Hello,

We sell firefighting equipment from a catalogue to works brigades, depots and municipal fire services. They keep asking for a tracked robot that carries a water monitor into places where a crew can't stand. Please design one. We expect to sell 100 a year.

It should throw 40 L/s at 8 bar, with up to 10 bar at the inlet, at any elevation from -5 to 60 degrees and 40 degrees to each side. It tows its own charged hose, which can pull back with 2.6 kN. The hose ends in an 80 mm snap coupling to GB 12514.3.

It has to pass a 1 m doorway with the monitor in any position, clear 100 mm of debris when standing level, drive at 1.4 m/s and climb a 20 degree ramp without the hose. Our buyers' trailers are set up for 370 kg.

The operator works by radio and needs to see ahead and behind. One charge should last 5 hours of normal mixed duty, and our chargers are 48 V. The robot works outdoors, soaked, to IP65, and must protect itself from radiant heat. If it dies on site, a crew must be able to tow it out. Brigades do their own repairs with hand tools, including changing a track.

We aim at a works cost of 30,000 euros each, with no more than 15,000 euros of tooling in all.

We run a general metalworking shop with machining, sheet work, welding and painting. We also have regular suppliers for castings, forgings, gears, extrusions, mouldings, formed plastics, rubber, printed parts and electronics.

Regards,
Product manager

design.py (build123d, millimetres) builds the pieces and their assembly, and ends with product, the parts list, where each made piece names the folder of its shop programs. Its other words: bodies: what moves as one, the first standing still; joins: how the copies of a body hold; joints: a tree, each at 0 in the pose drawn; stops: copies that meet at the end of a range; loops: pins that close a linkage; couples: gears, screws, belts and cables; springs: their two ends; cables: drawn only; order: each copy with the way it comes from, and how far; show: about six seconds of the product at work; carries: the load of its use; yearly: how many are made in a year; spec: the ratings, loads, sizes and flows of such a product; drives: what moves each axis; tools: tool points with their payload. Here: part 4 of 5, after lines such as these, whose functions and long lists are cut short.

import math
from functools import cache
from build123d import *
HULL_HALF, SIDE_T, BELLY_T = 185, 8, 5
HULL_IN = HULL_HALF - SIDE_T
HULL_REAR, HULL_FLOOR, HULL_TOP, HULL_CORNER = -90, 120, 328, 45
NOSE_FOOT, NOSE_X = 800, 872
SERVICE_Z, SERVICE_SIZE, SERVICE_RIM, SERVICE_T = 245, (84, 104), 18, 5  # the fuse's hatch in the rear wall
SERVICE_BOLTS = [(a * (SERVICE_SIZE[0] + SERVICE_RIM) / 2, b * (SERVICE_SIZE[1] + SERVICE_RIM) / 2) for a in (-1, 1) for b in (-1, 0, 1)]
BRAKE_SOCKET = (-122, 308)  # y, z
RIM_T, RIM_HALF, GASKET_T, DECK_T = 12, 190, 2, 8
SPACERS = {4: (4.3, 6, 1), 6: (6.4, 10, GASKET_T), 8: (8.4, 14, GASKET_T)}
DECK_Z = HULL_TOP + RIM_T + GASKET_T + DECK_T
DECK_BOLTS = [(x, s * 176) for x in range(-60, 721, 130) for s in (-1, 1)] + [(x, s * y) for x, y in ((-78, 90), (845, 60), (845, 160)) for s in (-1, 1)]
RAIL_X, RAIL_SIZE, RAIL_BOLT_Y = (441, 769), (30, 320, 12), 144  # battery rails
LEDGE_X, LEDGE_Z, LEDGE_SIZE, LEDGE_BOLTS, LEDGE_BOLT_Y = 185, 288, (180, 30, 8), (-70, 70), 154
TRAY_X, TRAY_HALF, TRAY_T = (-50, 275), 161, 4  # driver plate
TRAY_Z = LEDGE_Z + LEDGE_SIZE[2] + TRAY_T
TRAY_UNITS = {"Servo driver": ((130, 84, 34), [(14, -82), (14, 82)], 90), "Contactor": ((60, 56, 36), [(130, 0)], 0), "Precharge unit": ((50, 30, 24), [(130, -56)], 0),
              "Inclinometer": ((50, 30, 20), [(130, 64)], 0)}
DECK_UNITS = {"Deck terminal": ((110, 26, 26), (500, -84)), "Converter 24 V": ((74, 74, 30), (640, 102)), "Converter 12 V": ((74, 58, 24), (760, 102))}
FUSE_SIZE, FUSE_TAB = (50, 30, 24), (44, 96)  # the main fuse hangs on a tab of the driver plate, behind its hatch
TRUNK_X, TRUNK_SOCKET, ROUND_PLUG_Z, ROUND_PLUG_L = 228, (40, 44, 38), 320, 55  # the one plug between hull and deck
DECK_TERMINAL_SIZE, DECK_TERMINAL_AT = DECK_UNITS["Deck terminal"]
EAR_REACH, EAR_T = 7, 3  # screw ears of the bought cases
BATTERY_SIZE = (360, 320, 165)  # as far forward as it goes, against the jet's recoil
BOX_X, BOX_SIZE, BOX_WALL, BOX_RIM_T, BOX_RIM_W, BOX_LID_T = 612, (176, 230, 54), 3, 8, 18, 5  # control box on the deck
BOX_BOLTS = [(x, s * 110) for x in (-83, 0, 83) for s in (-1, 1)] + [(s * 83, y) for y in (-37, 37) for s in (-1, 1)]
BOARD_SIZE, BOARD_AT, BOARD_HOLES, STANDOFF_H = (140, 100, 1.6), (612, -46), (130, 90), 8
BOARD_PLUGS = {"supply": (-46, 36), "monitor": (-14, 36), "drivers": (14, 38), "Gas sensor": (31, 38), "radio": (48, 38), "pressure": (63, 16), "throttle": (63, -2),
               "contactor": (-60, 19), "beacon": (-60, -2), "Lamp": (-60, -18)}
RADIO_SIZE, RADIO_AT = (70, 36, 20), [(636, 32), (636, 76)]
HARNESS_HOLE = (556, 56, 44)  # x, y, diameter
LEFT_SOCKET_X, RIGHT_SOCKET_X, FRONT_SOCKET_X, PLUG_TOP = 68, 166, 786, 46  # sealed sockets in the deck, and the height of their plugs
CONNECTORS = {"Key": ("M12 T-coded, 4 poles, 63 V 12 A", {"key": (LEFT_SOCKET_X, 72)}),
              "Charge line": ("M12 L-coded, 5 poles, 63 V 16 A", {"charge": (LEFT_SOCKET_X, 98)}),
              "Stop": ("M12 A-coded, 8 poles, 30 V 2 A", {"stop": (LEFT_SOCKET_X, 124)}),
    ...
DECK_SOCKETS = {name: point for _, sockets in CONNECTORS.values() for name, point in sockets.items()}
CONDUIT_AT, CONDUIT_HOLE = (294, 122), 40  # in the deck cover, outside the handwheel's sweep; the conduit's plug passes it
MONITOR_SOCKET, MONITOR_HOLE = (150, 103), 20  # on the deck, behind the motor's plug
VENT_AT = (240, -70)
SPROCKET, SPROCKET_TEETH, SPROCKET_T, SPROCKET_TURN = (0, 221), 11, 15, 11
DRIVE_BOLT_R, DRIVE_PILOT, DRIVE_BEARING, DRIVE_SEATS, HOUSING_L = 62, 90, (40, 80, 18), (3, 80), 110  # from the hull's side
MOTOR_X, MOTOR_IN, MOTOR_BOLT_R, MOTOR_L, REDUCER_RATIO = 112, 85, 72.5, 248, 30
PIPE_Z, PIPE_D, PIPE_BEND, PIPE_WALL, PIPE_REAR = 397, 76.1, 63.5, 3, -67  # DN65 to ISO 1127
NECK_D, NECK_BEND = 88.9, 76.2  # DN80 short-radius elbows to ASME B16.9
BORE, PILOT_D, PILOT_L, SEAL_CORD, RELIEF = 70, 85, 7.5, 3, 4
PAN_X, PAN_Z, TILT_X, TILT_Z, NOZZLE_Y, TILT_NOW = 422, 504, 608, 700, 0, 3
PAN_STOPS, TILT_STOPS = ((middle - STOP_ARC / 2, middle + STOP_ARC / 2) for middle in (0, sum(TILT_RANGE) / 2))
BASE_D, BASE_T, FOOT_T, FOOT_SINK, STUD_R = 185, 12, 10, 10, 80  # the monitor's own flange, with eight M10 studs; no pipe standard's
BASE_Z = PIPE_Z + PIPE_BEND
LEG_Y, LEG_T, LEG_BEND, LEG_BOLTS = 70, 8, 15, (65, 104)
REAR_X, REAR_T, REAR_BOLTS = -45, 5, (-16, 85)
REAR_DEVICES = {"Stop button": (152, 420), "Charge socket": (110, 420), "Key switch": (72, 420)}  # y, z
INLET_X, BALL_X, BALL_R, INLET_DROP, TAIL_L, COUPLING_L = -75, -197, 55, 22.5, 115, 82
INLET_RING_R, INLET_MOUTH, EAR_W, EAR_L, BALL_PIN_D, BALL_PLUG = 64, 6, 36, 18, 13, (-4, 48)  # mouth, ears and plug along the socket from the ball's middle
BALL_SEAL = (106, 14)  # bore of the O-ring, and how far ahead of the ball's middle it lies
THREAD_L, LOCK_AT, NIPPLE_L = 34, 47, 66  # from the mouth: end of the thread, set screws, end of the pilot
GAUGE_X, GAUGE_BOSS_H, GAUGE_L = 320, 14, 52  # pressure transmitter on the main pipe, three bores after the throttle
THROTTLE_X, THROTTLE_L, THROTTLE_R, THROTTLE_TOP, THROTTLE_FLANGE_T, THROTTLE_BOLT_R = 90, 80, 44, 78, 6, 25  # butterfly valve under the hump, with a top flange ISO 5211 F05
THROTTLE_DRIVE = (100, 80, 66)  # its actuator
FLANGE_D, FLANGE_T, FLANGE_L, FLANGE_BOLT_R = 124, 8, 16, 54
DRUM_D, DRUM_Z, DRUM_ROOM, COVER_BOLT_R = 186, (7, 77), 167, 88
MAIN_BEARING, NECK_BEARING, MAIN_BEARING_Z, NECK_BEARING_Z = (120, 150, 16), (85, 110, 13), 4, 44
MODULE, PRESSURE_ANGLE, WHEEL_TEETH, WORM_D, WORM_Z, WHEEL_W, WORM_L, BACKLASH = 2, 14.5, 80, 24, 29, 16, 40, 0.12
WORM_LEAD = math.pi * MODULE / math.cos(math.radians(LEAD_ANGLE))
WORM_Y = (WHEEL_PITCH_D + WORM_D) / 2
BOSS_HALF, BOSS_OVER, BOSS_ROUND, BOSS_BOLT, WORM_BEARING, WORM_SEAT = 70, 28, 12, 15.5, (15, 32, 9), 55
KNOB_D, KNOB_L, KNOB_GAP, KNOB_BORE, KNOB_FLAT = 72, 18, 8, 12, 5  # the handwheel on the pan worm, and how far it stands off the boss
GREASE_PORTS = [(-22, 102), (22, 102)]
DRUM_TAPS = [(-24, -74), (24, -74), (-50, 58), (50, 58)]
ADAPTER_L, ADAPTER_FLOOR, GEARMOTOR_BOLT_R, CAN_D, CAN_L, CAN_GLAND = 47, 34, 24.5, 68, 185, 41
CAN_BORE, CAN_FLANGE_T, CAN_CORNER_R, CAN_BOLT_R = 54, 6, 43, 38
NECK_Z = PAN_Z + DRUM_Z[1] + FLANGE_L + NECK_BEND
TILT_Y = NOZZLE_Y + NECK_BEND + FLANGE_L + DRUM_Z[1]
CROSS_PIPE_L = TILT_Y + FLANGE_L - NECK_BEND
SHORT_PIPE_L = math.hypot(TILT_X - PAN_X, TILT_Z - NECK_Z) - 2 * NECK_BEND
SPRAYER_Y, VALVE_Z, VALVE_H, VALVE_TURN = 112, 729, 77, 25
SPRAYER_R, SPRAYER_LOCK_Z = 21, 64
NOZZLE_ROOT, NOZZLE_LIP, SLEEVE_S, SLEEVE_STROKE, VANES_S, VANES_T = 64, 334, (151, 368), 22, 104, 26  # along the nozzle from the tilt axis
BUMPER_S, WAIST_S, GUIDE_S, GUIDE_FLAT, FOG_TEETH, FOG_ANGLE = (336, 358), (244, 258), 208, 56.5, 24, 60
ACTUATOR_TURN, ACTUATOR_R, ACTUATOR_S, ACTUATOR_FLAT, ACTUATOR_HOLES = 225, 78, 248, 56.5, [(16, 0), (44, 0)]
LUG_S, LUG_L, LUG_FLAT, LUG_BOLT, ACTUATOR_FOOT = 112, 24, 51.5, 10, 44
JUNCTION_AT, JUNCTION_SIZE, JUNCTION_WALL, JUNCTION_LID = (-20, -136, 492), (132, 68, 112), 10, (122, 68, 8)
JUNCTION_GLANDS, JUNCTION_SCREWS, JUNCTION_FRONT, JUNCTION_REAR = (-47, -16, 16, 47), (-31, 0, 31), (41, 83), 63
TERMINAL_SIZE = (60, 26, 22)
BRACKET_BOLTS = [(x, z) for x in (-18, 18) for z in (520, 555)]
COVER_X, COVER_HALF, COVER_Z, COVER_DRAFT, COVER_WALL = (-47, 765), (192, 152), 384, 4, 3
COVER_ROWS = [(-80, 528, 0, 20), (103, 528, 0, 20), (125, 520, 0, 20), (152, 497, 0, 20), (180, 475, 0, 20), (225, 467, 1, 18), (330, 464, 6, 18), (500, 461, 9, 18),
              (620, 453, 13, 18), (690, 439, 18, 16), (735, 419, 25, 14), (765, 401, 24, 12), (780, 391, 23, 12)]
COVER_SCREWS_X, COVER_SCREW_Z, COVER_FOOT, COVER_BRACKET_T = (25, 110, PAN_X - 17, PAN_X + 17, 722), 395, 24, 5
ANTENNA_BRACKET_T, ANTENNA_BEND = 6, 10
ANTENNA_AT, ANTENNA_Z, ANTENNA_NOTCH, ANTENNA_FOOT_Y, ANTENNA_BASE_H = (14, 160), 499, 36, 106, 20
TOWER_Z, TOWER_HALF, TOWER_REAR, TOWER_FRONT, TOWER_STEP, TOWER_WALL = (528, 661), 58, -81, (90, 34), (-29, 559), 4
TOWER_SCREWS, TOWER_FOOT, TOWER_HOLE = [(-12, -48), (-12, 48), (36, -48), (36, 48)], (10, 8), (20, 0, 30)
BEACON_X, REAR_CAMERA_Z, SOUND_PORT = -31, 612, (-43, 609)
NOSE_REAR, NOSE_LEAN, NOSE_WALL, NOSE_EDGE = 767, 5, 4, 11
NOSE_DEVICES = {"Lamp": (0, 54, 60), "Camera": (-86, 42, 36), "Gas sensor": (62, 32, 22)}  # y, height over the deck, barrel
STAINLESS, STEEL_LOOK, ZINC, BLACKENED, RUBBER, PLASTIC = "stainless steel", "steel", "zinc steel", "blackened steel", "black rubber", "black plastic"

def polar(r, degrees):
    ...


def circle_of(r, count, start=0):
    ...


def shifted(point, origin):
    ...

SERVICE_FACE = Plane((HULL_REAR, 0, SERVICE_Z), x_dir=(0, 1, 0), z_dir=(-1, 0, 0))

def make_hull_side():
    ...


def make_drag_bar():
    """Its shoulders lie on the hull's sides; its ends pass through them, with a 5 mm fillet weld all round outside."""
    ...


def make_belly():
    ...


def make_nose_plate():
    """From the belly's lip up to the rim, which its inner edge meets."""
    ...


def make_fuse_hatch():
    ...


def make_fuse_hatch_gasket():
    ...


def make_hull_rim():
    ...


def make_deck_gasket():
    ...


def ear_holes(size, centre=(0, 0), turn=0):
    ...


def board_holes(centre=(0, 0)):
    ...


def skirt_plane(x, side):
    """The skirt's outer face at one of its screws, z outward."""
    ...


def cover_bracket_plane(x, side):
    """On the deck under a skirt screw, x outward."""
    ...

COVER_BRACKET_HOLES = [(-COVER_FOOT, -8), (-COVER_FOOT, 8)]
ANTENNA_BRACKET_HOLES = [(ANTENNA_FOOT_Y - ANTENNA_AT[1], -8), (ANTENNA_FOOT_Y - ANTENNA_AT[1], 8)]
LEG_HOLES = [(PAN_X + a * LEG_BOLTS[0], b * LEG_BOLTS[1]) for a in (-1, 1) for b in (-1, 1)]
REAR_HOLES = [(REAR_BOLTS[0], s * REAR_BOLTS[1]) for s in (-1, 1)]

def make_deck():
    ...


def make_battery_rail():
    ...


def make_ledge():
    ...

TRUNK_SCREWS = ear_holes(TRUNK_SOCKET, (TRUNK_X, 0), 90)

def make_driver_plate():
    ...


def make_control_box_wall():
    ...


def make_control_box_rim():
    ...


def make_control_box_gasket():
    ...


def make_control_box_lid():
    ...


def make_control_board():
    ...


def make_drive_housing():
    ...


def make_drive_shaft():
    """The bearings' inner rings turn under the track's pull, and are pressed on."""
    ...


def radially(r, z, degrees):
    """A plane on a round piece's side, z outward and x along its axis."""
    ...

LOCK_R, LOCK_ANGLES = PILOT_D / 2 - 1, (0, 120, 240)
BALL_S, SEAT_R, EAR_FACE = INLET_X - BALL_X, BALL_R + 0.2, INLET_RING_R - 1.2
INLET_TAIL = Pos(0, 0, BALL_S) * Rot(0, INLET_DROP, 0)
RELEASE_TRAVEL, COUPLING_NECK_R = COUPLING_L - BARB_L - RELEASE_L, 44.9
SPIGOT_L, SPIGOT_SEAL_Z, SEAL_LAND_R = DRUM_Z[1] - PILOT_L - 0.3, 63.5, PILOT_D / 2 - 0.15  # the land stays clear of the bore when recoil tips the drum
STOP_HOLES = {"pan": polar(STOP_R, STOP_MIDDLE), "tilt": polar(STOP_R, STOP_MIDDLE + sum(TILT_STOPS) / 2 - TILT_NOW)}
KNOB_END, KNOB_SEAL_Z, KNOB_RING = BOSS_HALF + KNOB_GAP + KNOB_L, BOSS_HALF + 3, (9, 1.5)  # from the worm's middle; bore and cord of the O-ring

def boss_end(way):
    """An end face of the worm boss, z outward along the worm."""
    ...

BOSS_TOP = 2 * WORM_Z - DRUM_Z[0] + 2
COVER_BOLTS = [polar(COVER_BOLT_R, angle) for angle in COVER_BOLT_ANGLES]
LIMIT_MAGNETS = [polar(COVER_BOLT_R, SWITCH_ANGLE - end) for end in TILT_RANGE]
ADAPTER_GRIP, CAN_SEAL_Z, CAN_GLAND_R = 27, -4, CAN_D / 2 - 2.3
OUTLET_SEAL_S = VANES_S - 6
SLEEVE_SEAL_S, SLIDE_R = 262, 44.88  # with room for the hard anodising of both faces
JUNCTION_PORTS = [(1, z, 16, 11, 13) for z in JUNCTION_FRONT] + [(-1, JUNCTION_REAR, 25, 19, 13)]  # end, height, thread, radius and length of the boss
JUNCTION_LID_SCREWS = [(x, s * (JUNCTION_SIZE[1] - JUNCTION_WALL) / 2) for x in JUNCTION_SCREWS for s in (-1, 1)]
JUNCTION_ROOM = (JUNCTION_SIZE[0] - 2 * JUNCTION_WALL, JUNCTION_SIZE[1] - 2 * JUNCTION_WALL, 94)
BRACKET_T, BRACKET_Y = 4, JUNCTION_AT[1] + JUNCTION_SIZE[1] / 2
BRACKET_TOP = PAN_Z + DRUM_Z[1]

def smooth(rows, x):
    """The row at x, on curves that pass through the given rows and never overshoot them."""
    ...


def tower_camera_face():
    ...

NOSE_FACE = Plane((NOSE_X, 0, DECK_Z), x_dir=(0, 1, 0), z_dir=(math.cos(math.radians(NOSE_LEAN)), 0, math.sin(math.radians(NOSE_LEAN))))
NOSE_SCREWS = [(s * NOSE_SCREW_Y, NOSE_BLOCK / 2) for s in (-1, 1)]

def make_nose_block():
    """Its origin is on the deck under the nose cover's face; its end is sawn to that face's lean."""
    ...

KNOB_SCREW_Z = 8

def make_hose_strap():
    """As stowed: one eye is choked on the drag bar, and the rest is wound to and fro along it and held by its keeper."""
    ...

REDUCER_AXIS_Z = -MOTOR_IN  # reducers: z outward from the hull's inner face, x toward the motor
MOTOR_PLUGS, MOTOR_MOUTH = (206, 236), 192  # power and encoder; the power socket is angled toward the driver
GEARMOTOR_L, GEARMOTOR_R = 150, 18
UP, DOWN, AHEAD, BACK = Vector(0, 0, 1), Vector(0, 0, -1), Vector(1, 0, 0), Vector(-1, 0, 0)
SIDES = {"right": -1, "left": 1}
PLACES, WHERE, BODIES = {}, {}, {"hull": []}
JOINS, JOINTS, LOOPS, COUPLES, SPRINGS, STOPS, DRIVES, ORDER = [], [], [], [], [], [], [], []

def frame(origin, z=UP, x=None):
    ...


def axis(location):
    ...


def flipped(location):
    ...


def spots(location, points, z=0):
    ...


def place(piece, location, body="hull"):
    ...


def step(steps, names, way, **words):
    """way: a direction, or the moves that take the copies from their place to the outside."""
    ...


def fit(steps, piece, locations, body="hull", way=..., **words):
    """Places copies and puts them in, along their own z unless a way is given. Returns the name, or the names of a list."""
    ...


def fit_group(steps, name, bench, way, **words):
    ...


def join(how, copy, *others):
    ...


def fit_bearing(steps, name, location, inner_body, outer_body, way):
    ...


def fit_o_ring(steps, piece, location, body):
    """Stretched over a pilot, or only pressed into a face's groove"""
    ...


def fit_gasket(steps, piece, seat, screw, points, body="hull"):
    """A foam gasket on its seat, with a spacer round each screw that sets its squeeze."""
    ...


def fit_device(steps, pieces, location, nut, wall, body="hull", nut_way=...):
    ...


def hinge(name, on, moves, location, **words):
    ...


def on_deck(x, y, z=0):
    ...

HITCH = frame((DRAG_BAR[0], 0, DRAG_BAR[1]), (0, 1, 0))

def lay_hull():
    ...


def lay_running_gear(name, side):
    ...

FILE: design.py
def lay_electrics():
    battery = Pos(sum(RAIL_X) / 2, 0, HULL_FLOOR + BELLY_T + RAIL_SIZE[2])
    fit(ORDER, "Battery", battery)
    fit(ORDER, "Battery screw, thread lock", [Pos(x, s * RAIL_BOLT_Y, battery.position.Z + 4) for x in RAIL_X for s in (-1, 1)])
    fit_device(ORDER, ["Brake socket"], frame((HULL_REAR, *BRAKE_SOCKET), BACK), 22, BELLY_T)
    fit(ORDER, "Driver plate", Pos(0, 0, TRAY_Z - TRAY_T))
    fit(ORDER, "Driver plate screw, thread lock", [Pos(LEDGE_X + x, s * LEDGE_BOLT_Y, TRAY_Z) for x in LEDGE_BOLTS for s in (-1, 1)])
    for piece, (size, centres, turn) in TRAY_UNITS.items():
        fit(ORDER, piece, [spot * Rot(0, 0, turn) for spot in spots(Pos(0, 0, TRAY_Z), centres)])
        fit(ORDER, "Unit screw, thread lock", spots(Pos(0, 0, TRAY_Z + EAR_T), [p for centre in centres for p in ear_holes(size, centre, turn)]))
    fit(ORDER, "Motor plug", [frame((MOTOR_X + MOTOR_MOUTH, side * (HULL_IN - MOTOR_IN), ROUND_PLUG_Z), BACK) for side in SIDES.values()], travel=60)
    fit(ORDER, "Trunk socket", Pos(TRUNK_X, 0, TRAY_Z))
    fit(ORDER, "Unit screw, thread lock", spots(Pos(0, 0, TRAY_Z + EAR_T), TRUNK_SCREWS))
    fuse = frame((TRAY_X[0], 0, SERVICE_Z), BACK, UP)
    fit(ORDER, "Main fuse", fuse)
    fit(ORDER, "Unit screw, thread lock", spots(fuse, ear_holes(FUSE_SIZE), EAR_T))
    fit_gasket(ORDER, "Fuse hatch gasket", SERVICE_FACE.location, 6, SERVICE_BOLTS)
    fit(ORDER, "Fuse hatch", SERVICE_FACE.offset(GASKET_T).location)
    fit(ORDER, "Lid bolt", spots(SERVICE_FACE.location, SERVICE_BOLTS, GASKET_T + SERVICE_T))

    bench = []
    deck = fit(bench, "Deck", on_deck(0, 0, -DECK_T))
    walls = [fit(bench, "Control box wall", frame((BOX_X, s * BOX_SIZE[1] / 2, DECK_Z + BOX_SIZE[2] / 2), (0, -s, 0)), way=UP) for s in (-1, 1)]
    rim = fit(bench, "Control box rim", on_deck(BOX_X, 0, BOX_SIZE[2]))
    for wall in walls:
        join("weld", wall, deck, rim)
    join("weld", *walls)
    join("weld", deck, *fit(bench, "Nose block", [on_deck(NOSE_X, y) for y, _ in NOSE_SCREWS]))
    for kind, (_, sockets) in CONNECTORS.items():
        fit(bench, f"{kind} deck socket", [on_deck(*point) for point in sockets.values()])
    fit(bench, "Monitor socket", on_deck(*MONITOR_SOCKET))
    fit(bench, "Unit screw, thread lock", [on_deck(*p, EAR_T) for p in ear_holes(TRUNK_SOCKET, MONITOR_SOCKET, 90)])
    fit(bench, "Vent", on_deck(*VENT_AT))
    fit(bench, "Harness grommet", on_deck(*HARNESS_HOLE[:2]), way=None, in_place="opened")
    for piece, (size, centre) in DECK_UNITS.items():
        under = flipped(on_deck(*centre, -DECK_T))
        fit(bench, piece, under)
        fit(bench, "Unit screw, thread lock", spots(under, ear_holes(size), EAR_T))
    fit(bench, "Standoff", [on_deck(*p) for p in board_holes(BOARD_AT)])
    fit(bench, "Control board", on_deck(*BOARD_AT, STANDOFF_H))
    fit(bench, "Board screw", [on_deck(*p, STANDOFF_H + BOARD_SIZE[2]) for p in board_holes(BOARD_AT)])
    for piece, centre in zip(("Data radio", "Video radio"), RADIO_AT):
        fit(bench, piece, on_deck(*centre))
        fit(bench, "Unit screw, thread lock", [on_deck(*p, EAR_T) for p in ear_holes(RADIO_SIZE, centre)])
    top = on_deck(BOX_X, 0, BOX_SIZE[2] + BOX_RIM_T)
    fit_gasket(bench, "Control box gasket", top, 6, BOX_BOLTS)
    fit(bench, "Control box lid", top * Pos(0, 0, GASKET_T))
    fit(bench, "Lid bolt", spots(top, BOX_BOLTS, GASKET_T + BOX_LID_T))
    fit_gasket(ORDER, "Deck gasket", Pos(0, 0, HULL_TOP + RIM_T), 8, DECK_BOLTS)
    fit(ORDER, "Trunk plug", frame((TRUNK_X + TRUNK_SOCKET[1] / 2, 0, ROUND_PLUG_Z), AHEAD), travel=60)  # on its loop, with the deck held over the hull
    fit_group(ORDER, "deck", bench, UP)
    fit(ORDER, "Deck bolt", [on_deck(*p) for p in DECK_BOLTS])


def lay_lock_screws(steps, location, z, body):
    for angle in LOCK_ANGLES:
        fit(steps, "Inlet set screw, thread lock", location * radially(LOCK_R + 12, z, angle).location, body, travel=40)


def lay_inlet(root):
    bench, tail = [], root * INLET_TAIL
    mouth, groove = tail * Pos(0, 0, TAIL_L), NIPPLE_L - PILOT_L + 3.5
    socket = fit(bench, "Inlet socket", root)
    fit_o_ring(bench, f"O-ring {BALL_SEAL[0]}", root * Pos(0, 0, BALL_S - BALL_SEAL[1]), "hull")
    ball = fit(bench, "Inlet ball", tail, "inlet", axis(root))
    for angle in (90, 270):
        fit(bench, "Ball pin", root * radially(EAR_FACE, BALL_S, angle).location)
    fit(bench, "Ball grease plug", root * radially(EAR_FACE, BALL_S + BALL_PLUG[0], BALL_PLUG[1]).location)
    inner = []
    coupling = fit(inner, "Hose coupling", mouth, "inlet")
    ring = fit(inner, "Release ring", mouth * Pos(0, 0, RELEASE_TRAVEL), "release", -axis(tail))
    fit_o_ring(inner, "O-ring 80", mouth * Pos(0, 0, -groove), "inlet")
    fit_group(bench, "hose coupling", inner, axis(tail))
    lay_lock_screws(bench, tail, TAIL_L - LOCK_AT, "inlet")
    fit_o_ring(ORDER, "O-ring 80", root * Pos(0, 0, groove), "hull")
    fit_group(ORDER, "inlet", bench, axis(root))
    lay_lock_screws(ORDER, root, LOCK_AT, "hull")
    hinge("inlet", "hull", "inlet", tail, axis=(0, 1, 0), range=[0, 2 * INLET_DROP], holds_by="load")
    JOINTS.append({"name": "release", "type": "slide", "on": "inlet", "moves": "release", "at": mouth.position, "axis": -axis(tail), "range": [0, RELEASE_TRAVEL], "holds_by": "hand"})
    STOPS.extend({"joint": "inlet", "at": end, "between": [ball, socket]} for end in (0, 2 * INLET_DROP))
    STOPS.extend({"joint": "release", "at": end, "between": [ring, other]} for end, other in ((0, coupling), (RELEASE_TRAVEL, ball)))


GAUGE = frame((GAUGE_X, -PIPE_D / 2, PIPE_Z), (0, -1, 0))
THROTTLE = frame((THROTTLE_X, 0, PIPE_Z), (0, -1, 0))
MONITOR_PLUG = frame((MONITOR_SOCKET[0] + TRUNK_SOCKET[1] / 2, MONITOR_SOCKET[1], DECK_Z + ROUND_PLUG_Z - TRAY_Z), AHEAD)


def lay_throttle_drive(steps):
    top = THROTTLE * Pos(0, 0, THROTTLE_TOP)
    drive = [place("Throttle actuator", top), place("Throttle actuator output", top, "throttle")]
    step(steps, drive, axis(top))
    for x, y in circle_of(THROTTLE_BOLT_R, 4, 45):
        fit(steps, "Flange bolt", flipped(top * Pos(x, y, -THROTTLE_FLANGE_T)), way=[axis(top) * -16.2, AHEAD * math.copysign(40, x)])
    hinge("throttle", "hull", "throttle", THROTTLE, range=[0, 90])
    DRIVES.append({"joint": "throttle", "by": drive, "rated": 30, "peak": 40, "speed": 18})


def lay_main_pipe():
    bench, bend = [], Vector(PAN_X - PIPE_BEND, 0, PIPE_Z)
    pipe, elbow = fit(bench, "Main pipe", frame(bend, BACK, (0, -1, 0))), fit(bench, "Main elbow", frame(bend, AHEAD, UP))
    flange = fit(bench, "Base flange", Pos(PAN_X, 0, BASE_Z))
    join("weld", elbow, pipe, flange)
    join("weld", flange, *fit(bench, "Pedestal leg", [on_deck(PAN_X, s * LEG_Y) * Rot(0, 0, 90 * s) for s in (-1, 1)], way=DOWN))
    root = frame((INLET_X, 0, PIPE_Z), BACK, DOWN)
    valve = [place("Throttle body", THROTTLE), place("Throttle disc", THROTTLE, "throttle")]
    step(bench, valve, BACK)
    stub = fit(bench, "Inlet pipe", frame((THROTTLE_X - THROTTLE_L / 2, 0, PIPE_Z), BACK))
    join("weld", pipe, valve[0], fit(bench, "Gauge boss", GAUGE))
    join("weld", stub, valve[0], fit(bench, "Rear plate", on_deck(REAR_X, 0)), fit(bench, "Inlet nipple", root))
    lay_throttle_drive(bench)
    fit(bench, "Monitor stud, thread lock", spots(Pos(PAN_X, 0, BASE_Z), circle_of(STUD_R, 8, 22.5), 32))
    fit(bench, "Pressure transmitter", GAUGE * Pos(0, 0, GAUGE_BOSS_H))
    fit_group(ORDER, "main pipe", bench, UP)
    fit(ORDER, "Pedestal bolt, thread lock", [on_deck(*p, LEG_T) for p in LEG_HOLES] + [on_deck(*p, REAR_T) for p in REAR_HOLES])
    for piece, (y, z) in REAR_DEVICES.items():
        fit_device(ORDER, [piece], frame((REAR_X, y, z), BACK), 22, REAR_T)
    for kind, (_, sockets) in CONNECTORS.items():  # the leads are long enough to be plugged in before their covers come down
        fit(ORDER, f"{kind} deck plug", [on_deck(*point, 4) for point in sockets.values()])
    lay_inlet(root)


def lay_brackets():
    for side in SIDES.values():
        for x in COVER_SCREWS_X:
            foot = cover_bracket_plane(x, side).location
            fit(ORDER, "Cover bracket", foot)
            fit(ORDER, "Bracket screw, thread lock", spots(foot, COVER_BRACKET_HOLES, COVER_BRACKET_T))
        foot = on_deck(ANTENNA_AT[0], side * ANTENNA_AT[1]) * Rot(0, 0, 90 * side)
        fit(ORDER, "Antenna bracket", foot)
        fit(ORDER, "Bracket screw, thread lock", spots(foot, ANTENNA_BRACKET_HOLES, ANTENNA_BRACKET_T))
        fit_device(ORDER, ["Antenna base"], foot * Pos(0, 0, ANTENNA_Z - DECK_Z), 16, ANTENNA_BRACKET_T, nut_way=[DOWN * 20, Vector(0, side * 60, 0)])


def lay_covers():
    """They go on, and come off, with the monitor in place."""
    bench = []
    fit(bench, "Tower", Pos(0, 0, 0))
    fit_device(bench, ["Beacon base", "Beacon dome"], Pos(BEACON_X, 0, TOWER_Z[1]), 22, TOWER_WALL, nut_way=[DOWN * 30, AHEAD * 40, DOWN * 200])
    fit_device(bench, ["Camera", "Camera lens"], tower_camera_face().location, 36, TOWER_WALL, nut_way=[tower_camera_face().z_dir * -90, DOWN * 200])
    fit(bench, "Rear cover", Pos(0, 0, 0), way=DOWN)
    fit(bench, "Tower screw", [flipped(Pos(x, y, TOWER_Z[0] - COVER_WALL)) for x, y in TOWER_SCREWS])
    fit_group(ORDER, "rear cover", bench, [UP * 25, BACK * 100, UP * 45, BACK * 50, UP * 400])
    fit(ORDER, "Front cover", Pos(0, 0, 0), way=AHEAD, travel=600)
    fit(ORDER, "Monitor plug", MONITOR_PLUG, travel=40)  # passed down through the rear cover, and screwed on through its left arch
    fit(ORDER, "Conduit grommet", Pos(*CONDUIT_AT, smooth(COVER_ROWS, CONDUIT_AT[0])[1] + 1), travel=40)
    for piece, side in (("Data antenna", -1), ("Video antenna", 1)):
        fit(ORDER, piece, Pos(ANTENNA_AT[0], side * ANTENNA_AT[1], ANTENNA_Z))
    for side in SIDES.values():
        for x in COVER_SCREWS_X:
            skirt = skirt_plane(x, side)
            for piece, z in (("Cover washer", 0), ("Cover screw", 1)):
                fit(ORDER, piece, skirt.offset(z).location, way=[skirt.z_dir * 14, UP * 100, Vector(0, side * 300, 0)])

    bench = []
    fit(bench, "Nose cover", Pos(0, 0, 0))
    for (piece, (y, height, barrel)), window in zip(NOSE_DEVICES.items(), (["Lamp glass"], ["Camera lens"], [])):
        location = NOSE_FACE.location * Pos(y, height)
        fit_device(bench, [piece, *window], location, barrel, NOSE_WALL, nut_way=[axis(location) * -46, DOWN * 150])
    fit_group(ORDER, "nose", bench, [UP * 70, AHEAD * 400])
    fit(ORDER, "Nose screw", spots(NOSE_FACE.location, NOSE_SCREWS))

def lay_swivel(name, here, fixed, can_turn, ends, magnets=(), handwheel=False):
    """One worm-driven swivel on the bench. The body called name turns about the spigot, which belongs to the body called fixed."""
    bench, up, worm_body = [], axis(here), f"{name} worm"
    spigot = fit(bench, "Spigot", here, fixed)
    join("press", spigot, fit(bench, "Wheel key", here * frame((MAIN_BEARING[0] / 2 - 4, 0, WORM_Z), AHEAD, UP), fixed))
    wheel = fit(bench, "Worm wheel", here * Pos(0, 0, WORM_Z), fixed, -up)
    pin = fit(bench, "Stop pin", here * Pos(*STOP_HOLES[name], WORM_Z - WHEEL_W / 2), fixed)
    join("glue", wheel, pin)
    main = fit_bearing(bench, "Main bearing", here * Pos(0, 0, MAIN_BEARING_Z), fixed, name, -up)
    neck = fit_bearing(bench, "Neck bearing", here * Pos(0, 0, NECK_BEARING_Z), fixed, name, up)
    join("press", spigot, wheel, main[0], neck[0])
    fit_o_ring(bench, "O-ring 80", here * Pos(0, 0, SPIGOT_SEAL_Z + 2), fixed)
    housing = fit(bench, "Swivel housing", here, name)
    join("glue", neck[1], housing)  # a slip fit, so that the O-ring is felt as it enters its bore
    cover = fit(bench, "Swivel cover", here, name, -up)
    join("press", main[1], cover)
    if magnets:
        join("glue", cover, *fit(bench, "Limit magnet", spots(here, magnets, 1), name, -up))
    fit(bench, "Swivel cover screw", [flipped(p) for p in spots(here, COVER_BOLTS, 0.5)], name)

    middle = here * Pos(-BOSS_HALF, 0, 0) * boss_end(1).location
    worm = fit(bench, "Pan worm" if handwheel else "Worm", middle, worm_body, [axis(middle) * 180], lead=WORM_LEAD, at=middle.position)
    front, rear = (here * boss_end(way).location for way in (1, -1))
    bolts = [(a * BOSS_BOLT, b * BOSS_BOLT) for a in (-1, 1) for b in (-1, 1)]
    for end in (front, rear):
        join("press", worm, fit_bearing(bench, "Worm bearing", end * Pos(0, 0, WORM_SEAT - BOSS_HALF), worm_body, name, axis(end))[0])
    fit(bench, "Grease plug, thread lock", spots(here, GREASE_PORTS, BOSS_TOP - 1), name)
    fit(bench, "Grease nipple", here * frame((0, WORM_Y + BOSS_OVER, WORM_Z), (0, 1, 0)), name)
    if handwheel:
        fit_o_ring(bench, f"O-ring {KNOB_RING[0]}", middle * Pos(0, 0, -KNOB_SEAL_Z), worm_body)
    fit(bench, "Open worm cap" if handwheel else "Worm cap", rear, name)
    fit(bench, "Worm cap screw", spots(rear, bolts, 7), name)
    if handwheel:
        fit(bench, "Handwheel", middle * Pos(0, 0, -KNOB_END), worm_body, axis(rear))
        fit(bench, "Handwheel set screw, thread lock", middle * radially(KNOB_FLAT + 16, KNOB_SCREW_Z - KNOB_END, 90).location, worm_body, travel=40)
    fit(bench, "Motor adapter", front, name)
    fit(bench, "Adapter screw", spots(front, bolts, ADAPTER_GRIP), name)
    floor = front * Pos(0, 0, ADAPTER_FLOOR)
    motor = [place("Gearmotor", floor, name), place("Gearmotor shaft", floor, worm_body)]
    step(bench, motor, axis(front))
    fit(bench, "Gearmotor screw", spots(floor, circle_of(GEARMOTOR_BOLT_R, 4), 3), name)
    can = front * Pos(0, 0, ADAPTER_L) * Rot(0, 0, can_turn)
    tube = []
    fit(tube, "Motor can", can, name)
    fit_o_ring(tube, "O-ring 60", can * Pos(0, 0, CAN_SEAL_Z), name)
    fit_group(bench, f"{name} can", tube, axis(can))
    fit(bench, "Can screw", spots(can, circle_of(CAN_BOLT_R, 4, 45), CAN_FLANGE_T), name)
    gland = fit(bench, "Gland M16", can * frame((CAN_GLAND_R, 0, CAN_GLAND), AHEAD), name)

    hinge(name, fixed, name, here, range=ends)
    STOPS.extend({"joint": name, "at": end, "between": [housing, pin]} for end in ends)
    hinge(worm_body, name, worm_body, middle)
    COUPLES.append({"follows": worm_body, "drive": name, "ratio": -WHEEL_TEETH, "between": [worm, wheel]})
    DRIVES.append({"joint": name, "by": motor, "rated": 100, "peak": 125, "speed": 9})  # the peak is what the board's ceiling of 2.2 A gives, at the worm's efficiency of 0.44
    CANS[name] = can
    return bench, WHERE[gland]


PAN = Pos(PAN_X, 0, PAN_Z)
TILT = frame((TILT_X, TILT_Y, TILT_Z), (0, -1, 0)) * Rot(0, 0, TILT_NOW)
NOZZLE = frame((TILT_X, NOZZLE_Y, TILT_Z), Plane(TILT).x_dir, Plane(TILT).y_dir)
JUNCTION = Pos(PAN_X + JUNCTION_AT[0], *JUNCTION_AT[1:])
VALVE = Pos(PAN_X, SPRAYER_Y, VALVE_Z)
COIL = VALVE * frame((0, -22, VALVE_H / 2 + 4), (0, -1, 0)) * Rot(0, 0, VALVE_TURN)
ACTUATOR = NOZZLE * radially(ACTUATOR_FLAT, ACTUATOR_S, ACTUATOR_TURN).location
GLANDS, CANS = {}, {}


def lay_flange_bolts(steps, flange, body):
    """They go in sideways under the elbow, then down."""
    for x, y in circle_of(1, 8, 22.5):
        sideways = (flange * Pos(x, y, 0)).position - flange.position
        fit(steps, "Flange bolt", flange * Pos(x * FLANGE_BOLT_R, y * FLANGE_BOLT_R, FLANGE_T), body, [axis(flange) * 16.2, sideways * 40])


def lay_flange(bench, location, body, elbow):
    join("weld", elbow, fit(bench, "Neck flange", location, body, -axis(location)))


def lay_nozzle():
    bench, forward = [], axis(NOZZLE)
    fit(bench, "Nozzle body", NOZZLE, "tilt")
    inner = []
    fit(inner, "Baffle stem", NOZZLE, "tilt")
    fit(inner, "Vanes", NOZZLE * Pos(0, 0, VANES_S), "tilt", -forward)
    fit(inner, "Nut M10, thread lock", flipped(NOZZLE * Pos(0, 0, VANES_S)), "tilt")
    fit_group(bench, "stem", inner, -forward)
    fit(bench, "Baffle", NOZZLE, "tilt")
    fit(bench, "Nut M12, thread lock", NOZZLE * Pos(0, 0, NOZZLE_LIP + 10.5), "tilt")
    fit_o_ring(bench, "O-ring 84", NOZZLE * Pos(0, 0, SLEEVE_SEAL_S + 2), "tilt")
    sleeve = fit(bench, "Sleeve", NOZZLE, "sleeve")
    join("glue", sleeve, fit(bench, "Bumper", NOZZLE, "sleeve"))
    guide = fit(bench, "Guide screw", NOZZLE * frame((GUIDE_FLAT, 0, GUIDE_S), AHEAD), "sleeve")
    lug = NOZZLE * radially(LUG_FLAT, LUG_S, ACTUATOR_TURN).location
    inner, actuator = [], [place("Actuator case", ACTUATOR, "sleeve"), place("Actuator rod", ACTUATOR, "tilt")]
    step(inner, actuator, axis(ACTUATOR))
    fit(inner, "Actuator lug", lug, "tilt", -forward)
    fit(inner, "Nut M6, thread lock", lug * frame((-LUG_L / 2, 0, ACTUATOR_R - LUG_FLAT), BACK), "tilt")
    fit_group(bench, "actuator", inner, axis(ACTUATOR))
    fit(bench, "Actuator screw, thread lock", spots(ACTUATOR, ACTUATOR_HOLES, 4), "sleeve")
    fit(bench, "Lug screw", spots(lug, [(0, -LUG_BOLT), (0, LUG_BOLT)], 24), "tilt")
    JOINTS.append({"name": "pattern", "type": "slide", "on": "tilt", "moves": "sleeve", "at": NOZZLE.position, "axis": -forward, "range": [0, SLEEVE_STROKE]})
    STOPS.extend({"joint": "pattern", "at": end, "between": [guide, "Nozzle body-1"]} for end in (0, SLEEVE_STROKE))
    DRIVES.append({"joint": "pattern", "by": actuator[::-1], "rated": 1500, "peak": 2000, "speed": 5})
    return bench


def lay_junction_box(steps):
    bench, length, height = [], JUNCTION_SIZE[0], JUNCTION_SIZE[2]
    fit(bench, "Junction box", JUNCTION, "pan")
    floor = JUNCTION * Pos(0, 0, height - JUNCTION_ROOM[2])
    fit(bench, "Terminal block", floor, "pan")
    fit(bench, "Unit screw, thread lock", spots(floor, ear_holes(TERMINAL_SIZE), EAR_T), "pan")
    GLANDS["ends"] = [WHERE[fit(bench, f"Gland M{thread}", JUNCTION * frame((end * (length / 2 + boss), 0, z), (end, 0, 0)), "pan")] for end, z, thread, _, boss in JUNCTION_PORTS]
    fit(bench, "Junction bracket", Pos(PAN_X, BRACKET_Y, BRACKET_TOP) * Rot(0, 0, 90), "pan", Vector(0, 1, 0))
    fit(bench, "Clip screw, thread lock", [frame((PAN_X + x, BRACKET_Y + BRACKET_T, z), (0, 1, 0)) for x, z in BRACKET_BOLTS], "pan")
    fit_group(steps, "junction box", bench, Vector(0, -1, 0))
    fit(steps, "Clip screw, thread lock", spots(PAN, DRUM_TAPS[:2], DRUM_Z[1] + BRACKET_T), "pan")
    # Each lead's plug is wired outside the box and pushed into the terminal block; the lid goes on last.
    fit_gasket(steps, "Junction gasket", JUNCTION * Pos(0, 0, height), 4, JUNCTION_LID_SCREWS, "pan")
    bench, lid = [], JUNCTION * Pos(0, 0, height + SPACERS[4][2])
    top = lid * Pos(0, 0, JUNCTION_LID[2])
    fit(bench, "Junction lid", lid, "pan")
    GLANDS["lid"] = [WHERE[n] for n in fit(bench, "Gland M16", spots(top, [(x, 0) for x in JUNCTION_GLANDS]), "pan")]
    fit_group(steps, "junction lid", bench, UP)
    fit(steps, "Junction lid screw", spots(top, JUNCTION_LID_SCREWS), "pan")


def lay_monitor():
    """Each swivel has hard stops just outside its range, on which its encoder is zeroed, dry and with the current turned down to 0.9 A (50 N m); tilt has limit switches too."""
    groove, top = 3.5, DRUM_Z[1]
    monitor, GLANDS["pan"] = lay_swivel("pan", PAN, "hull", 0, list(PAN_STOPS), handwheel=True)
    bench, foot = [], Pos(PAN_X, 0, BASE_Z + BASE_T)
    fit(bench, "Monitor foot", foot)
    for ring in (foot * Pos(0, 0, -groove), PAN * Pos(0, 0, groove)):
        fit_o_ring(bench, "O-ring 80", ring, "hull")
    fit_group(monitor, "foot", bench, DOWN)
    fit(monitor, "Foot screw", [flipped(p) for p in spots(foot, circle_of(FLANGE_BOLT_R, 8, 22.5), FOOT_SINK)])

    bench, left = [], Vector(0, 1, 0)
    run = Vector(TILT_X - PAN_X, 0, TILT_Z - NECK_Z).normalized()
    riser, inlet = PAN * Pos(0, 0, top), flipped(TILT)
    cross = Vector(PAN_X, NECK_BEND, NECK_Z)
    corner = cross + left * CROSS_PIPE_L
    short = corner + (left + run) * NECK_BEND
    elbows = [fit(bench, "Neck elbow", frame(riser.position + UP * FLANGE_L, UP, left), "pan")]
    lay_flange(bench, riser, "pan", elbows[0])
    pipes = [fit(bench, "Cross pipe", frame(cross, left, UP), "pan")]
    join("weld", pipes[0], fit(bench, "Sprayer boss", Pos(PAN_X, SPRAYER_Y, NECK_Z + NECK_D / 2), "pan"))
    elbows.append(fit(bench, "Neck elbow", frame(corner, left, run), "pan"))
    pipes.append(fit(bench, "Short pipe", frame(short, run, left), "pan"))
    elbows.append(fit(bench, "Neck elbow", frame(short + run * SHORT_PIPE_L, run, -left), "pan"))
    join("weld", pipes[0], *elbows[:2])
    join("weld", pipes[1], *elbows[1:])
    lay_flange(bench, inlet, "pan", elbows[2])
    for flange in (riser, inlet):
        fit_o_ring(bench, "O-ring 80", flange * Pos(0, 0, -groove), "pan")
    fit_group(monitor, "gooseneck", bench, UP)
    lay_flange_bolts(monitor, riser, "pan")
    fit(monitor, "Limit switches", riser * Pos(*DRUM_TAPS[3]), "pan", [UP * 2, AHEAD * 300])
    fit(monitor, "Clip screw, thread lock", riser * Pos(*DRUM_TAPS[3], 4), "pan", [UP * 13, Vector(20, -40, 0)])

    bench, GLANDS["tilt"] = lay_swivel("tilt", TILT, "pan", -90, [end - TILT_NOW for end in TILT_STOPS], LIMIT_MAGNETS)
    fit_group(monitor, "tilt swivel", bench, [-left * 10, AHEAD * 400])
    lay_flange_bolts(monitor, inlet, "pan")
    bench, outlet = [], TILT * Pos(0, 0, top)
    elbow = fit(bench, "Neck elbow", outlet * Pos(0, 0, FLANGE_L), "tilt")
    lay_flange(bench, outlet, "tilt", elbow)
    join("weld", elbow, fit(bench, "Outlet ring", NOZZLE, "tilt"))
    fit_o_ring(bench, "O-ring 80", outlet * Pos(0, 0, -groove), "tilt")
    fit_o_ring(bench, "O-ring 87", NOZZLE * Pos(0, 0, OUTLET_SEAL_S + 2), "tilt")
    fit_group(monitor, "outlet", bench, -left)
    lay_flange_bolts(monitor, outlet, "tilt")
    for point, turn in ((DRUM_TAPS[1], -90), (DRUM_TAPS[2], 90)):
        fit(monitor, "Conduit clip", outlet * Pos(*point) * Rot(0, 0, turn), "tilt")
        fit(monitor, "Clip screw, thread lock", outlet * Pos(*point, 2), "tilt")
    fit_group(monitor, "nozzle", lay_nozzle(), axis(NOZZLE))
    step(monitor, [place("Valve", VALVE, "pan"), place("Valve coil", COIL, "pan")], UP)
    for piece in ("Sprayer", "Sprayer cap"):
        fit(monitor, piece, VALVE * Pos(0, 0, VALVE_H), "pan")
    fit(monitor, "Sprayer set screw, thread lock", VALVE * radially(7 + 16, VALVE_H + SPRAYER_LOCK_Z, 270).location, "pan", travel=40)
    fit_group(ORDER, "monitor", monitor, UP, travel=600)
    for x, y in circle_of(1, 8, 22.5):
        fit(ORDER, "Nut M10, thread lock", foot * Pos(x * STUD_R, y * STUD_R, FOOT_T), way=[UP * 10.2, Vector(x, y, 0) * 40])
    lay_junction_box(ORDER)


lay_hull()
for side_name, side_sign in SIDES.items():
    lay_running_gear(side_name, side_sign)
lay_electrics()
lay_main_pipe()
lay_brackets()
lay_monitor()
lay_covers()
join("tie", fit(ORDER, "Hose strap", HITCH, way=None, in_place="wound"), "Drag bar-1")

# ================================================================ wiring
CABLES = []
CONDUIT = "#a9abad rubber"  # flexible steel conduit in a silicone sheath, which the glands seal on


def run(d, corners, body="hull"):
    """The way round corners, with bends of three diameters and more."""
    corners = [Vector(c) for c in corners]
    ways = [(b - a).normalized() for a, b in zip(corners, corners[1:])]
    points = [[body, corners[0], ways[0]]]
    for corner, before, after in zip(corners[1:], ways, ways[1:]):
        cut = 3.2 * d * math.tan(math.radians(before.get_angle(after)) / 2)
        points += [[body, corner - before * cut, before], [body, corner + after * cut, after]]
    points.append([body, corners[-1], ways[-1]])
    return [p for k, p in enumerate(points) if k in (0, len(points) - 1) or (p[1] - points[k - 1][1]).length > 2 and (p[1] - corners[-1]).length > 2]


def cable(d, finish, through):
    CABLES.append({"d": d, "finish": finish, "through": through})


def lead(d, finish, *corners, body="hull"):
    cable(d, finish, run(d, corners, body))


def up_harness(slot, lane_z, top_z, end):
    """From under the deck through its grommet, and down on a plug in the control box."""
    x, y = shifted(HARNESS_HOLE, polar(0, 0) if slot is None else polar(-13, 30 * slot))
    return [(x, y, lane_z), (x, y, top_z), (Vector(end).X, Vector(end).Y, top_z), end]


def board_plug(name):
    return on_deck(BOARD_AT[0] + BOARD_PLUGS[name][0], BOARD_AT[1] + BOARD_PLUGS[name][1], STANDOFF_H + BOARD_SIZE[2]).position


def radio_plug(number, dx):
    return (RADIO_AT[number][0] + dx, RADIO_AT[number][1] + 4.5, DECK_Z + RADIO_SIZE[2])


def into_plug(name, high):
    return [(*DECK_SOCKETS[name], high), (*DECK_SOCKETS[name], DECK_Z + PLUG_TOP)]


def from_socket(name, low):
    return [(*DECK_SOCKETS[name], DECK_Z - DECK_T), (*DECK_SOCKETS[name], low)]


def at_terminal(dx, z):
    """On the side of the block under the deck that faces the middle."""
    return (DECK_TERMINAL_AT[0] + dx, DECK_TERMINAL_AT[1] + DECK_TERMINAL_SIZE[1] / 2, z)


def side_lane(y, z, start=84):
    """Forward along the hull's side, ahead of the drivers."""
    return [(start, y, z), (390, y, z)]


def at_gland(gland, body, depth, way):
    return [body, (gland * Pos(0, 0, depth)).position, axis(gland) * way]


def through_gland(gland, body, way):
    return [at_gland(gland, body, depth, way) for depth in (-10, 23)[::way]]


def through_clip(name, way):
    clip = Plane(WHERE[name])
    return [["tilt", clip.from_local_coords((15, y * way, 8)), clip.y_dir * way] for y in (-8, 8)]


def bowed(d, start, end, bow):
    """A lead along x that swings out by bow on its way, which is its slack."""
    start, end = Vector(start), Vector(end)
    crest = Vector((start.X + end.X) / 2, start.Y + bow, start.Z)
    return [["hull", point, AHEAD] for point in (start, start + AHEAD * d, crest, end - AHEAD * d, end)]


def lay_power():
    """What stays in the hull."""
    red, black, terminal_x, fuse_x = "red rubber", RUBBER, sum(RAIL_X) / 2 - BATTERY_SIZE[0] / 2 + 18, TRAY_X[0] - 14
    fuse_low, fuse_high = (SERVICE_Z + s * FUSE_SIZE[0] / 2 for s in (-1, 1))
    (driver_l, driver_w, _), ((driver_x, _), (_, driver_y)), _ = TRAY_UNITS["Servo driver"]
    driver_rear, driver_front, driver_in = driver_x - driver_w / 2, driver_x + driver_w / 2, driver_y - driver_l / 2
    trunk_rear, trunk_side = TRUNK_X - TRUNK_SOCKET[1] / 2, TRUNK_SOCKET[0] / 2
    lead(11, red, (terminal_x, -30, 312), (388, -30, 312), (388, 0, 172), (fuse_x, 0, 172), (fuse_x, 0, fuse_low))
    lead(11, red, (fuse_x, 0, fuse_high), (fuse_x, 0, 318), (100, 0, 318))
    lead(11, black, (terminal_x, 30, 312), (340, 30, 312), (280, 40, 312), (driver_front, 40, 312))
    lead(9, black, (-22, driver_in, 306), (-22, -driver_in, 306))
    for side in SIDES.values():
        y, encoder_x = side * (HULL_IN - MOTOR_IN), MOTOR_X + MOTOR_PLUGS[1]
        lead(9, red, (100, side * 20, 309), (driver_front, side * 25, 309))
        cable(16, "orange rubber", bowed(16, (driver_front, y, 310), (MOTOR_X + MOTOR_MOUTH - ROUND_PLUG_L, y, ROUND_PLUG_Z), side * 34))  # 17 mm longer than the straight way; the plug needs 10
        lead(5, "green rubber", (driver_front, side * 58, 329), (encoder_x, side * 58, 329), (encoder_x, y, 329), (encoder_x, y, SPROCKET[1] + 74))
        lead(6, "violet rubber", (212, side * trunk_side, 329), (212, side * 48, 329), (driver_front, side * 48, 329))
    lead(6, red, (fuse_x, -11.5, fuse_high), (fuse_x, -11.5, 314), (-10, -11.5, 320), (60, -11.5, 320), (90, -35, 320), (170, -35, 320), (190, -12, 320), (trunk_rear, -12, 320))
    lead(6, black, (driver_front, 34, 322), (170, 34, 322), (190, 12, 322), (trunk_rear, 12, 322))
    for x in (112, 148):
        lead(4, red, (x, -41, 310), (x, -28, 310))
    lead(5, "yellow rubber", (trunk_rear, 2, 312), (160, 2, 312))
    lead(5, "yellow rubber", (trunk_rear, -14, 311), (192, -14, 311), (172, -47, 311), (155, -47, 311))
    lead(4, "violet rubber", (driver_front, 70, 312), (105, 70, 312))
    lead(6, red, (240, trunk_side, 328), (240, 46, 328), (490, 46, 328), (490, 46, 302))
    lead(4, "brown rubber", (HULL_REAR + 24, *BRAKE_SOCKET), (driver_rear, *BRAKE_SOCKET))
    # The trunk's loop lies on the battery, and lets the deck be lifted 400.
    terminal_y, terminal_end = DECK_TERMINAL_AT[1], DECK_TERMINAL_AT[0] + DECK_TERMINAL_SIZE[0] / 2
    lead(14, "grey rubber", (TRUNK_X + TRUNK_SOCKET[1] / 2 + ROUND_PLUG_L, 0, ROUND_PLUG_Z), (420, 0, ROUND_PLUG_Z), (500, 8, 310), (750, 8, 310), (750, terminal_y, 310), (640, terminal_y, 310),
         (590, terminal_y, 325), (terminal_end, terminal_y, 325))


def at_converter(piece, dx, z):
    """On its side that faces the middle."""
    (_, width, _), (x, y) = DECK_UNITS[piece]
    return (x + dx, y - width / 2, z)


def lay_signals():
    """What comes off with the deck."""
    for piece, name, depth, d, finish, y, z, dx in (("Key switch", "key", 40, 4, "red rubber", 143, 328, -44), ("Charge socket", "charge", 24, 6, "red rubber", 149, 322, -36),
                                                    ("Stop button", "stop", 40, 6, "yellow rubber", 156, 322, -28)):
        tail, socket = Vector(REAR_X + depth, *REAR_DEVICES[piece]), DECK_SOCKETS[name]
        lead(d, finish, tail, (12, tail.Y, tail.Z), (40, (tail.Y + socket[1]) / 2, tail.Z), *into_plug(name, tail.Z))
        end = at_terminal(dx, 326)
        lead(d, finish, *from_socket(name, z), (104, y, z), (420, y, z), (end[0], y, 326), end)
    for piece, dx, d, finish, slot, top, end in (("Converter 24 V", 40, 6, "red rubber", 8, 386, board_plug("supply")), ("Converter 12 V", 10, 5, "blue rubber", 1, 392, radio_plug(1, -26))):
        inlet, outlet = at_converter(piece, 16, 326), at_converter(piece, -16, 322)
        lead(6, "red rubber", at_terminal(dx, 326), (at_terminal(dx, 326)[0], -dx, 326), (inlet[0], -dx, 326), inlet)
        lead(d, finish, outlet, (outlet[0], 38, 322), *up_harness(slot, 322, top, end))
    for d, finish, dx, slot, top, end in ((6, "violet rubber", 50, 10, 392, board_plug("drivers")), (6, "yellow rubber", 25, 7, 396, board_plug("contactor"))):
        lead(d, finish, at_terminal(dx, 320), *up_harness(slot, 320, top, end))
    lead(4, "blue rubber", (RADIO_AT[1][0], RADIO_AT[1][1] - RADIO_SIZE[1] / 2, DECK_Z + 10), (RADIO_AT[0][0], RADIO_AT[0][1] + RADIO_SIZE[1] / 2, DECK_Z + 10))
    lead(4, "grey rubber", board_plug("radio"), board_plug("radio") + UP * 28.4, (*radio_plug(0, 24)[:2], 388), radio_plug(0, 24))
    across = lambda z: [(410, -40, z)]
    for name, side, slot, radio, way, lane in (("data", -1, 11, radio_plug(0, -20), [(110, -140, 461)], [*side_lane(-144, 325, 210), *across(325)]), ("video", 1, 2, radio_plug(1, -8), [], side_lane(138, 325, 140))):
        foot = Vector(ANTENNA_AT[0], side * ANTENNA_AT[1], ANTENNA_Z - 14)
        lead(5, RUBBER, foot, foot - UP * 24, *way, *into_plug(name, 440 if way else foot.Z - 24))
        lead(5, RUBBER, *from_socket(name, 325), *lane, *up_harness(slot, 325, 398, radio))
    lead(5, "grey rubber", (BEACON_X, 0, TOWER_Z[1] - 14), (BEACON_X + 4, 0, 630), (TOWER_HOLE[0], -5, 620), (TOWER_HOLE[0], -5, 470), *into_plug("beacon", 456))
    lead(5, "grey rubber", *from_socket("beacon", 325), *side_lane(-151, 325, 230), *across(325), *up_harness(9, 325, 394, board_plug("beacon")))
    camera = tower_camera_face().from_local_coords((0, 0, -40))
    lead(4, RUBBER, camera, (TOWER_HOLE[0], 5, camera.Z - 1), (TOWER_HOLE[0], 5, 480), *into_plug("rear camera", 464))
    lead(4, RUBBER, *from_socket("rear camera", 329), *side_lane(-157, 329, 225), *across(329), *up_harness(3, 329, 386, radio_plug(1, 8)))
    tail = THROTTLE.position + Vector(THROTTLE_DRIVE[0] / 2, DECK_SOCKETS["throttle"][1], 25)
    lead(5, RUBBER, tail, *into_plug("throttle", tail.Z))
    lead(5, RUBBER, *from_socket("throttle", 326), *side_lane(-120, 326, 236), *across(326), *up_harness(5.5, 326, 398, board_plug("throttle")))
    for piece, depth, slot, top, end in (("Lamp", 44, 6, 388, board_plug("Lamp")), ("Camera", 40, 4, 400, radio_plug(1, 24)), ("Gas sensor", 26, 0, 384, board_plug("Gas sensor"))):
        tail, turn = (NOSE_FACE.from_local_coords((*NOSE_DEVICES[piece][:2], -back)) for back in (depth, depth + 12))
        lead(4, "grey rubber", tail, turn, *into_plug(piece, 436))
        lead(4, "grey rubber", *from_socket(piece, 324), (590, 40, 324), *up_harness(slot, 324, top, end))
    tail, turn = ((GAUGE * Pos(0, 0, GAUGE_BOSS_H + back)).position for back in (GAUGE_L, GAUGE_L + 16))
    lead(4, RUBBER, tail, turn, *into_plug("pressure", 428))
    lead(4, RUBBER, *from_socket("pressure", 324), (380, -128, 324), *across(324), *up_harness(5, 324, 392, board_plug("pressure")))
    lead(9, "grey rubber", (*MONITOR_SOCKET, DECK_Z), (*MONITOR_SOCKET, 311), (230, 64, 311), (470, 64, 311), *up_harness(None, 311, 393, board_plug("monitor")))


def lay_conduits():
    lid, (lower, upper, rear) = GLANDS["lid"], GLANDS["ends"]
    terminal = lambda x, z, way: [["pan", (JUNCTION * Pos(x, 0, JUNCTION_SIZE[2] - JUNCTION_ROOM[2] + z)).position, way]]
    from_lid = lambda k: terminal((-24, -8, 8, 24)[k], TERMINAL_SIZE[2], UP) + through_gland(lid[k], "pan", 1)
    into_can = lambda name: [*through_gland(GLANDS[name], name, -1)[:1], at_gland(GLANDS[name], name, 0, -1)]
    on = lambda body, point, way: [body, Vector(point), Vector(way).normalized()]
    for name, can in CANS.items():  # flat leads, along each motor and round into its tail
        r, tail = GEARMOTOR_R + 2.5, ADAPTER_FLOOR - ADAPTER_L + GEARMOTOR_L + 10
        lead(3, "grey rubber", *(point.position for point in (can * Pos(x, 0, z) for x, z in ((CAN_GLAND_R, CAN_GLAND), (r, CAN_GLAND), (r, tail + 20), (0, tail + 20), (0, tail)))), body=name)
    tail = (MONITOR_PLUG * Pos(0, 0, ROUND_PLUG_L)).position
    riser = run(20, [tail, (CONDUIT_AT[0], tail.Y, tail.Z), (*CONDUIT_AT, 448), (*CONDUIT_AT, 500)])
    cable(20, "#d9d6cb plastic", [*riser, on("hull", (244, 118, 588), (-1, -0.5, 0.7)), on("pan", (188, -86, 574), (0.4, -1, -0.1)),
                                  on("pan", (258, -138, 556), (1, -0.1, -0.1)), at_gland(rear, "pan", 21, -1)])
    lead(9, "grey rubber", (rear * Pos(0, 0, 18)).position, (JUNCTION * Pos(-42, 0, JUNCTION_REAR)).position, terminal(-16, TERMINAL_SIZE[2], DOWN)[0][1], body="pan")
    plug = Plane(COIL)
    cable(10, CONDUIT, from_lid(0) + [on("pan", (358, -100, 705), (0, 1, 0.9)), on("pan", (354, -10, 740), (0, 1, 0)), ["pan", plug.from_local_coords((-70, 0, 32)), -plug.z_dir]])
    for k, dz in ((1, 0), (2, -16)):
        cable(10, CONDUIT, from_lid(k) + [on("pan", (400 + 26 * k, -92, 684 + dz / 4), (0.6, 1, 0)), on("pan", (490 + 8 * k, -10, 632 + dz), (0.2, 1, -0.25)), on("pan", (488 + 10 * k, TILT_Y - 72, 622 + dz), (0, 1, 0))])
    cable(10, CONDUIT, from_lid(3) + [on("pan", (440, -132, 715), (0, 0.2, 1)), on("pan", (462, -34, 762), (0.3, 1, 0.1)), *through_clip("Conduit clip-2", -1), on("tilt", (650, NOZZLE_Y + 66, 772), (1, -0.2, 0.1)),
                                      on("tilt", (712, NOZZLE_Y + 42, 786), (1, 0, 0.3)), *into_can("tilt")])
    cable(10, CONDUIT, terminal(12, TERMINAL_SIZE[2], UP) + through_gland(upper, "pan", 1) + [on("pan", (566, -154, 564), (1, 0, -0.25)), on("pan", (606, -104, 552), (-0.1, 1, 0)),
                                                                                          on("pan", (562, NOZZLE_Y + 24, 578), (-0.1, 1, 0.5)), *through_clip("Conduit clip-1", 1),
                                                                                          on("tilt", (770, NOZZLE_Y + 58, 603), (1, -0.25, 0)), on("sleeve", (845, NOZZLE_Y + 34, 602), (1, -0.15, 0)),
                                                                                          on("sleeve", (ACTUATOR * Pos(38, 33, 18)).position, UP)])
    cable(10, CONDUIT, terminal(TERMINAL_SIZE[0] / 2, 16, AHEAD) + through_gland(lower, "pan", 1) + [on("pan", (566, -70, 526), (0.3, 1, 0)), *into_can("pan")])


# 48 V, 80 Ah battery, 150 A fuse (35 mm2): contactor, then both servo drivers (25 mm2); each driver feeds its motor (10 mm2), and its encoder and brake.
# The drivers' logic runs on 24 V from the board, so the precharge unit, a relay and 47 ohm across the contactor, charges only their capacitors. Its two fused sense leads give
# the board the volts of battery and bus. The board closes the relay first, and the contactor at 90%; it reads the mirror contact, and will not start if that shows a weld.
# 48 V, 15 A branch of the fuse, through the trunk: both converters. The key switch works the battery's own isolator; the charge socket goes to its charge fuse and protection board.
# The stop button has three contacts (six cores): in series with the coils of contactor and precharge relay; in both drivers' safe torque off; and in the 24 V converter's enable line,
# which stops the monitor. The throttle then falls back to its low flow, and the curtain's valve is open. The brake socket reaches both brakes through the drivers' terminals.
# 24 V, 15 A converter: control board. Each 24 V line that leaves it has a resetting fuse: contactor and relay; drivers' logic and inclinometer; throttle; lamp; beacon; gas sensor;
# pressure transmitter; monitor. CAN reaches both drivers, the inclinometer (from the left driver), the throttle's actuator, the gas sensor and the pressure transmitter.
# The board's three bridges drive pan, tilt and pattern. It reads their current and sets the limit, under a ceiling of 2.2 A (pattern: 1.7 A). They, the valve, the encoders (CAN),
# the potentiometer and the limit switches share the monitor's 16-core cable, which is plugged in on the deck, and which the junction box divides.
# 12 V, 5 A converter: both radios, and both cameras through the video transmitter. A coaxial cable joins each radio to its antenna.
# All that runs between hull and deck shares the trunk: 48 V and the charge line, and 15 signal cores. Every lead on the wet side of the deck is moulded into its plug and potted into its device.
lay_power()
lay_signals()
lay_conduits()


def thread(is_male, d, pitch, start, end):
    return {"male": is_male, "d": d, "pitch": pitch, "from": start, "to": end}


def male(d, pitch, start, end):
    return thread(True, d, pitch, (0, 0, start), (0, 0, end))


def female(d, pitch, start, end):
    return thread(False, d, pitch, (0, 0, start), (0, 0, end))


def radial_threads(d, pitch, outer, inner, z, angles):
    return [thread(False, d, pitch, (*polar(outer, a), z), (*polar(inner, a), z)) for a in angles]


def made(folder, material, finish, **words):
    return {"folder": folder, "material": material, "finish": finish, **words}


def bought(name, finish, **words):
    return {"bought": name, "finish": finish, **words}


def copies(piece, shape):
    return [location * shape for location in PLACES[piece]]


REDUCER_THREADS = [thread(False, 10, 1.5, (x, y, 0), (x, y, -22)) for x, y in circle_of(DRIVE_BOLT_R, 6)] + [
    thread(False, 8, 1.25, (MOTOR_X, y, REDUCER_AXIS_Z + z), (MOTOR_X - 18, y, REDUCER_AXIS_Z + z)) for y, z in circle_of(MOTOR_BOLT_R, 4, 45)]

SOCKET_THREADS, PLUG_THREADS, ROUND_PLUG_THREADS = [male(16, 1.5, 0, -DECK_T), male(12, 1, 4, 14)], [female(12, 1, 0, 10.5)], [female(28, 1, 0, 10.5)]
MOTOR_THREADS = [thread(True, 28, 1, *((0, ROUND_PLUG_Z - SPROCKET[1], MOTOR_MOUTH - depth) for depth in (0, 10)))]
TRUNK_THREADS = [thread(True, 28, 1, *((TRUNK_SOCKET[1] / 2 + depth, 0, ROUND_PLUG_Z - TRAY_Z) for depth in (0, 10)))]

# The jet's recoil is 1.6 kN at the rated 8 bar, and 2 kN at 10; it tips the robot with 0.700 cos(tilt) - 0.398 sin(tilt) N m a newton, and the weight holds 700 N m about the
# rear road wheels. So the throttle lets only so much pressure reach the nozzle that the jet tips with 630 N m at most: the rated 40 L/s from 31 degrees up, where the throw is longest,
# 33 L/s at 15, 30 L/s level and 29 at -10. It takes 5 s to open, and the nozzle is not lowered until the pressure has fallen. The controller takes the slope (inclinometer) and the
# hose's drag (the drivers' current) off the 630 N m, and cuts back throttle and tracks if the nose begins to rise. Without power or radio, and while the hose is charged, the throttle
# stands 30 degrees open: of 10 bar it passes under 2, which feed the curtain and tip with 300 N m, or 600 as a sudden blow.
# The hose is dragged by the strap, which is unwound and choked round it where it lies on the ground; from there to the inlet it hangs slack, so the pull enters at the drag bar.
# Inlet and nozzle are still made strong enough for the whole drag with the strap left off, and for the whole recoil at any tilt.
WATER_BAR, RECOIL, HOSE_DRAG = 10, 2000, 2600
HOSE_MOUTH = (WHERE["Hose coupling-1"] * Pos(0, 0, COUPLING_L - 5)).position
THROTTLE_NAME = "butterfly valve DN65 PN16 with weld ends and metal seat, top flange ISO 5211 F05"
THROTTLE_DRIVE_NAME = "quarter-turn actuator 24 V 25 W 30 N m, IP67, with CAN, encoder and capacitor return to a set angle, ISO 5211 F05"
NOZZLE_MOUTH = (NOZZLE * Pos(0, 0, SLEEVE_S[1] - 5)).position

if __name__ == "__main__":
    assembly = Compound(children=[
        *copies("Belly", make_belly()),  # Belly
        *copies("Hull side", make_hull_side()),  # Hull side
        *copies("Drag bar", make_drag_bar()),  # Drag bar
        *copies("Hose strap", make_hose_strap()),  # Hose strap
        *copies("Nose plate", make_nose_plate()),  # Nose plate
        *copies("Fuse hatch", make_fuse_hatch()),  # Fuse hatch
        *copies("Fuse hatch gasket", make_fuse_hatch_gasket()),  # Fuse hatch gasket
        *copies("Battery rail", make_battery_rail()),  # Battery rail
        *copies("Ledge", make_ledge()),  # Ledge
        *copies("Hull rim", make_hull_rim()),  # Hull rim
        *copies("Deck gasket", make_deck_gasket()),  # Deck gasket
        *copies("Deck", make_deck()),  # Deck
        *copies("Driver plate", make_driver_plate()),  # Driver plate
        *copies("Control box wall", make_control_box_wall()),  # Control box wall
        *copies("Control box rim", make_control_box_rim()),  # Control box rim
        *copies("Control box gasket", make_control_box_gasket()),  # Control box gasket
        *copies("Control box lid", make_control_box_lid()),  # Control box lid
        *copies("Control board", make_control_board()),  # Control board
        *copies("Nose block", make_nose_block()),  # Nose block
        *copies("Drive housing", make_drive_housing()),  # Drive housing
        *copies("Drive shaft", make_drive_shaft()),  # Drive shaft
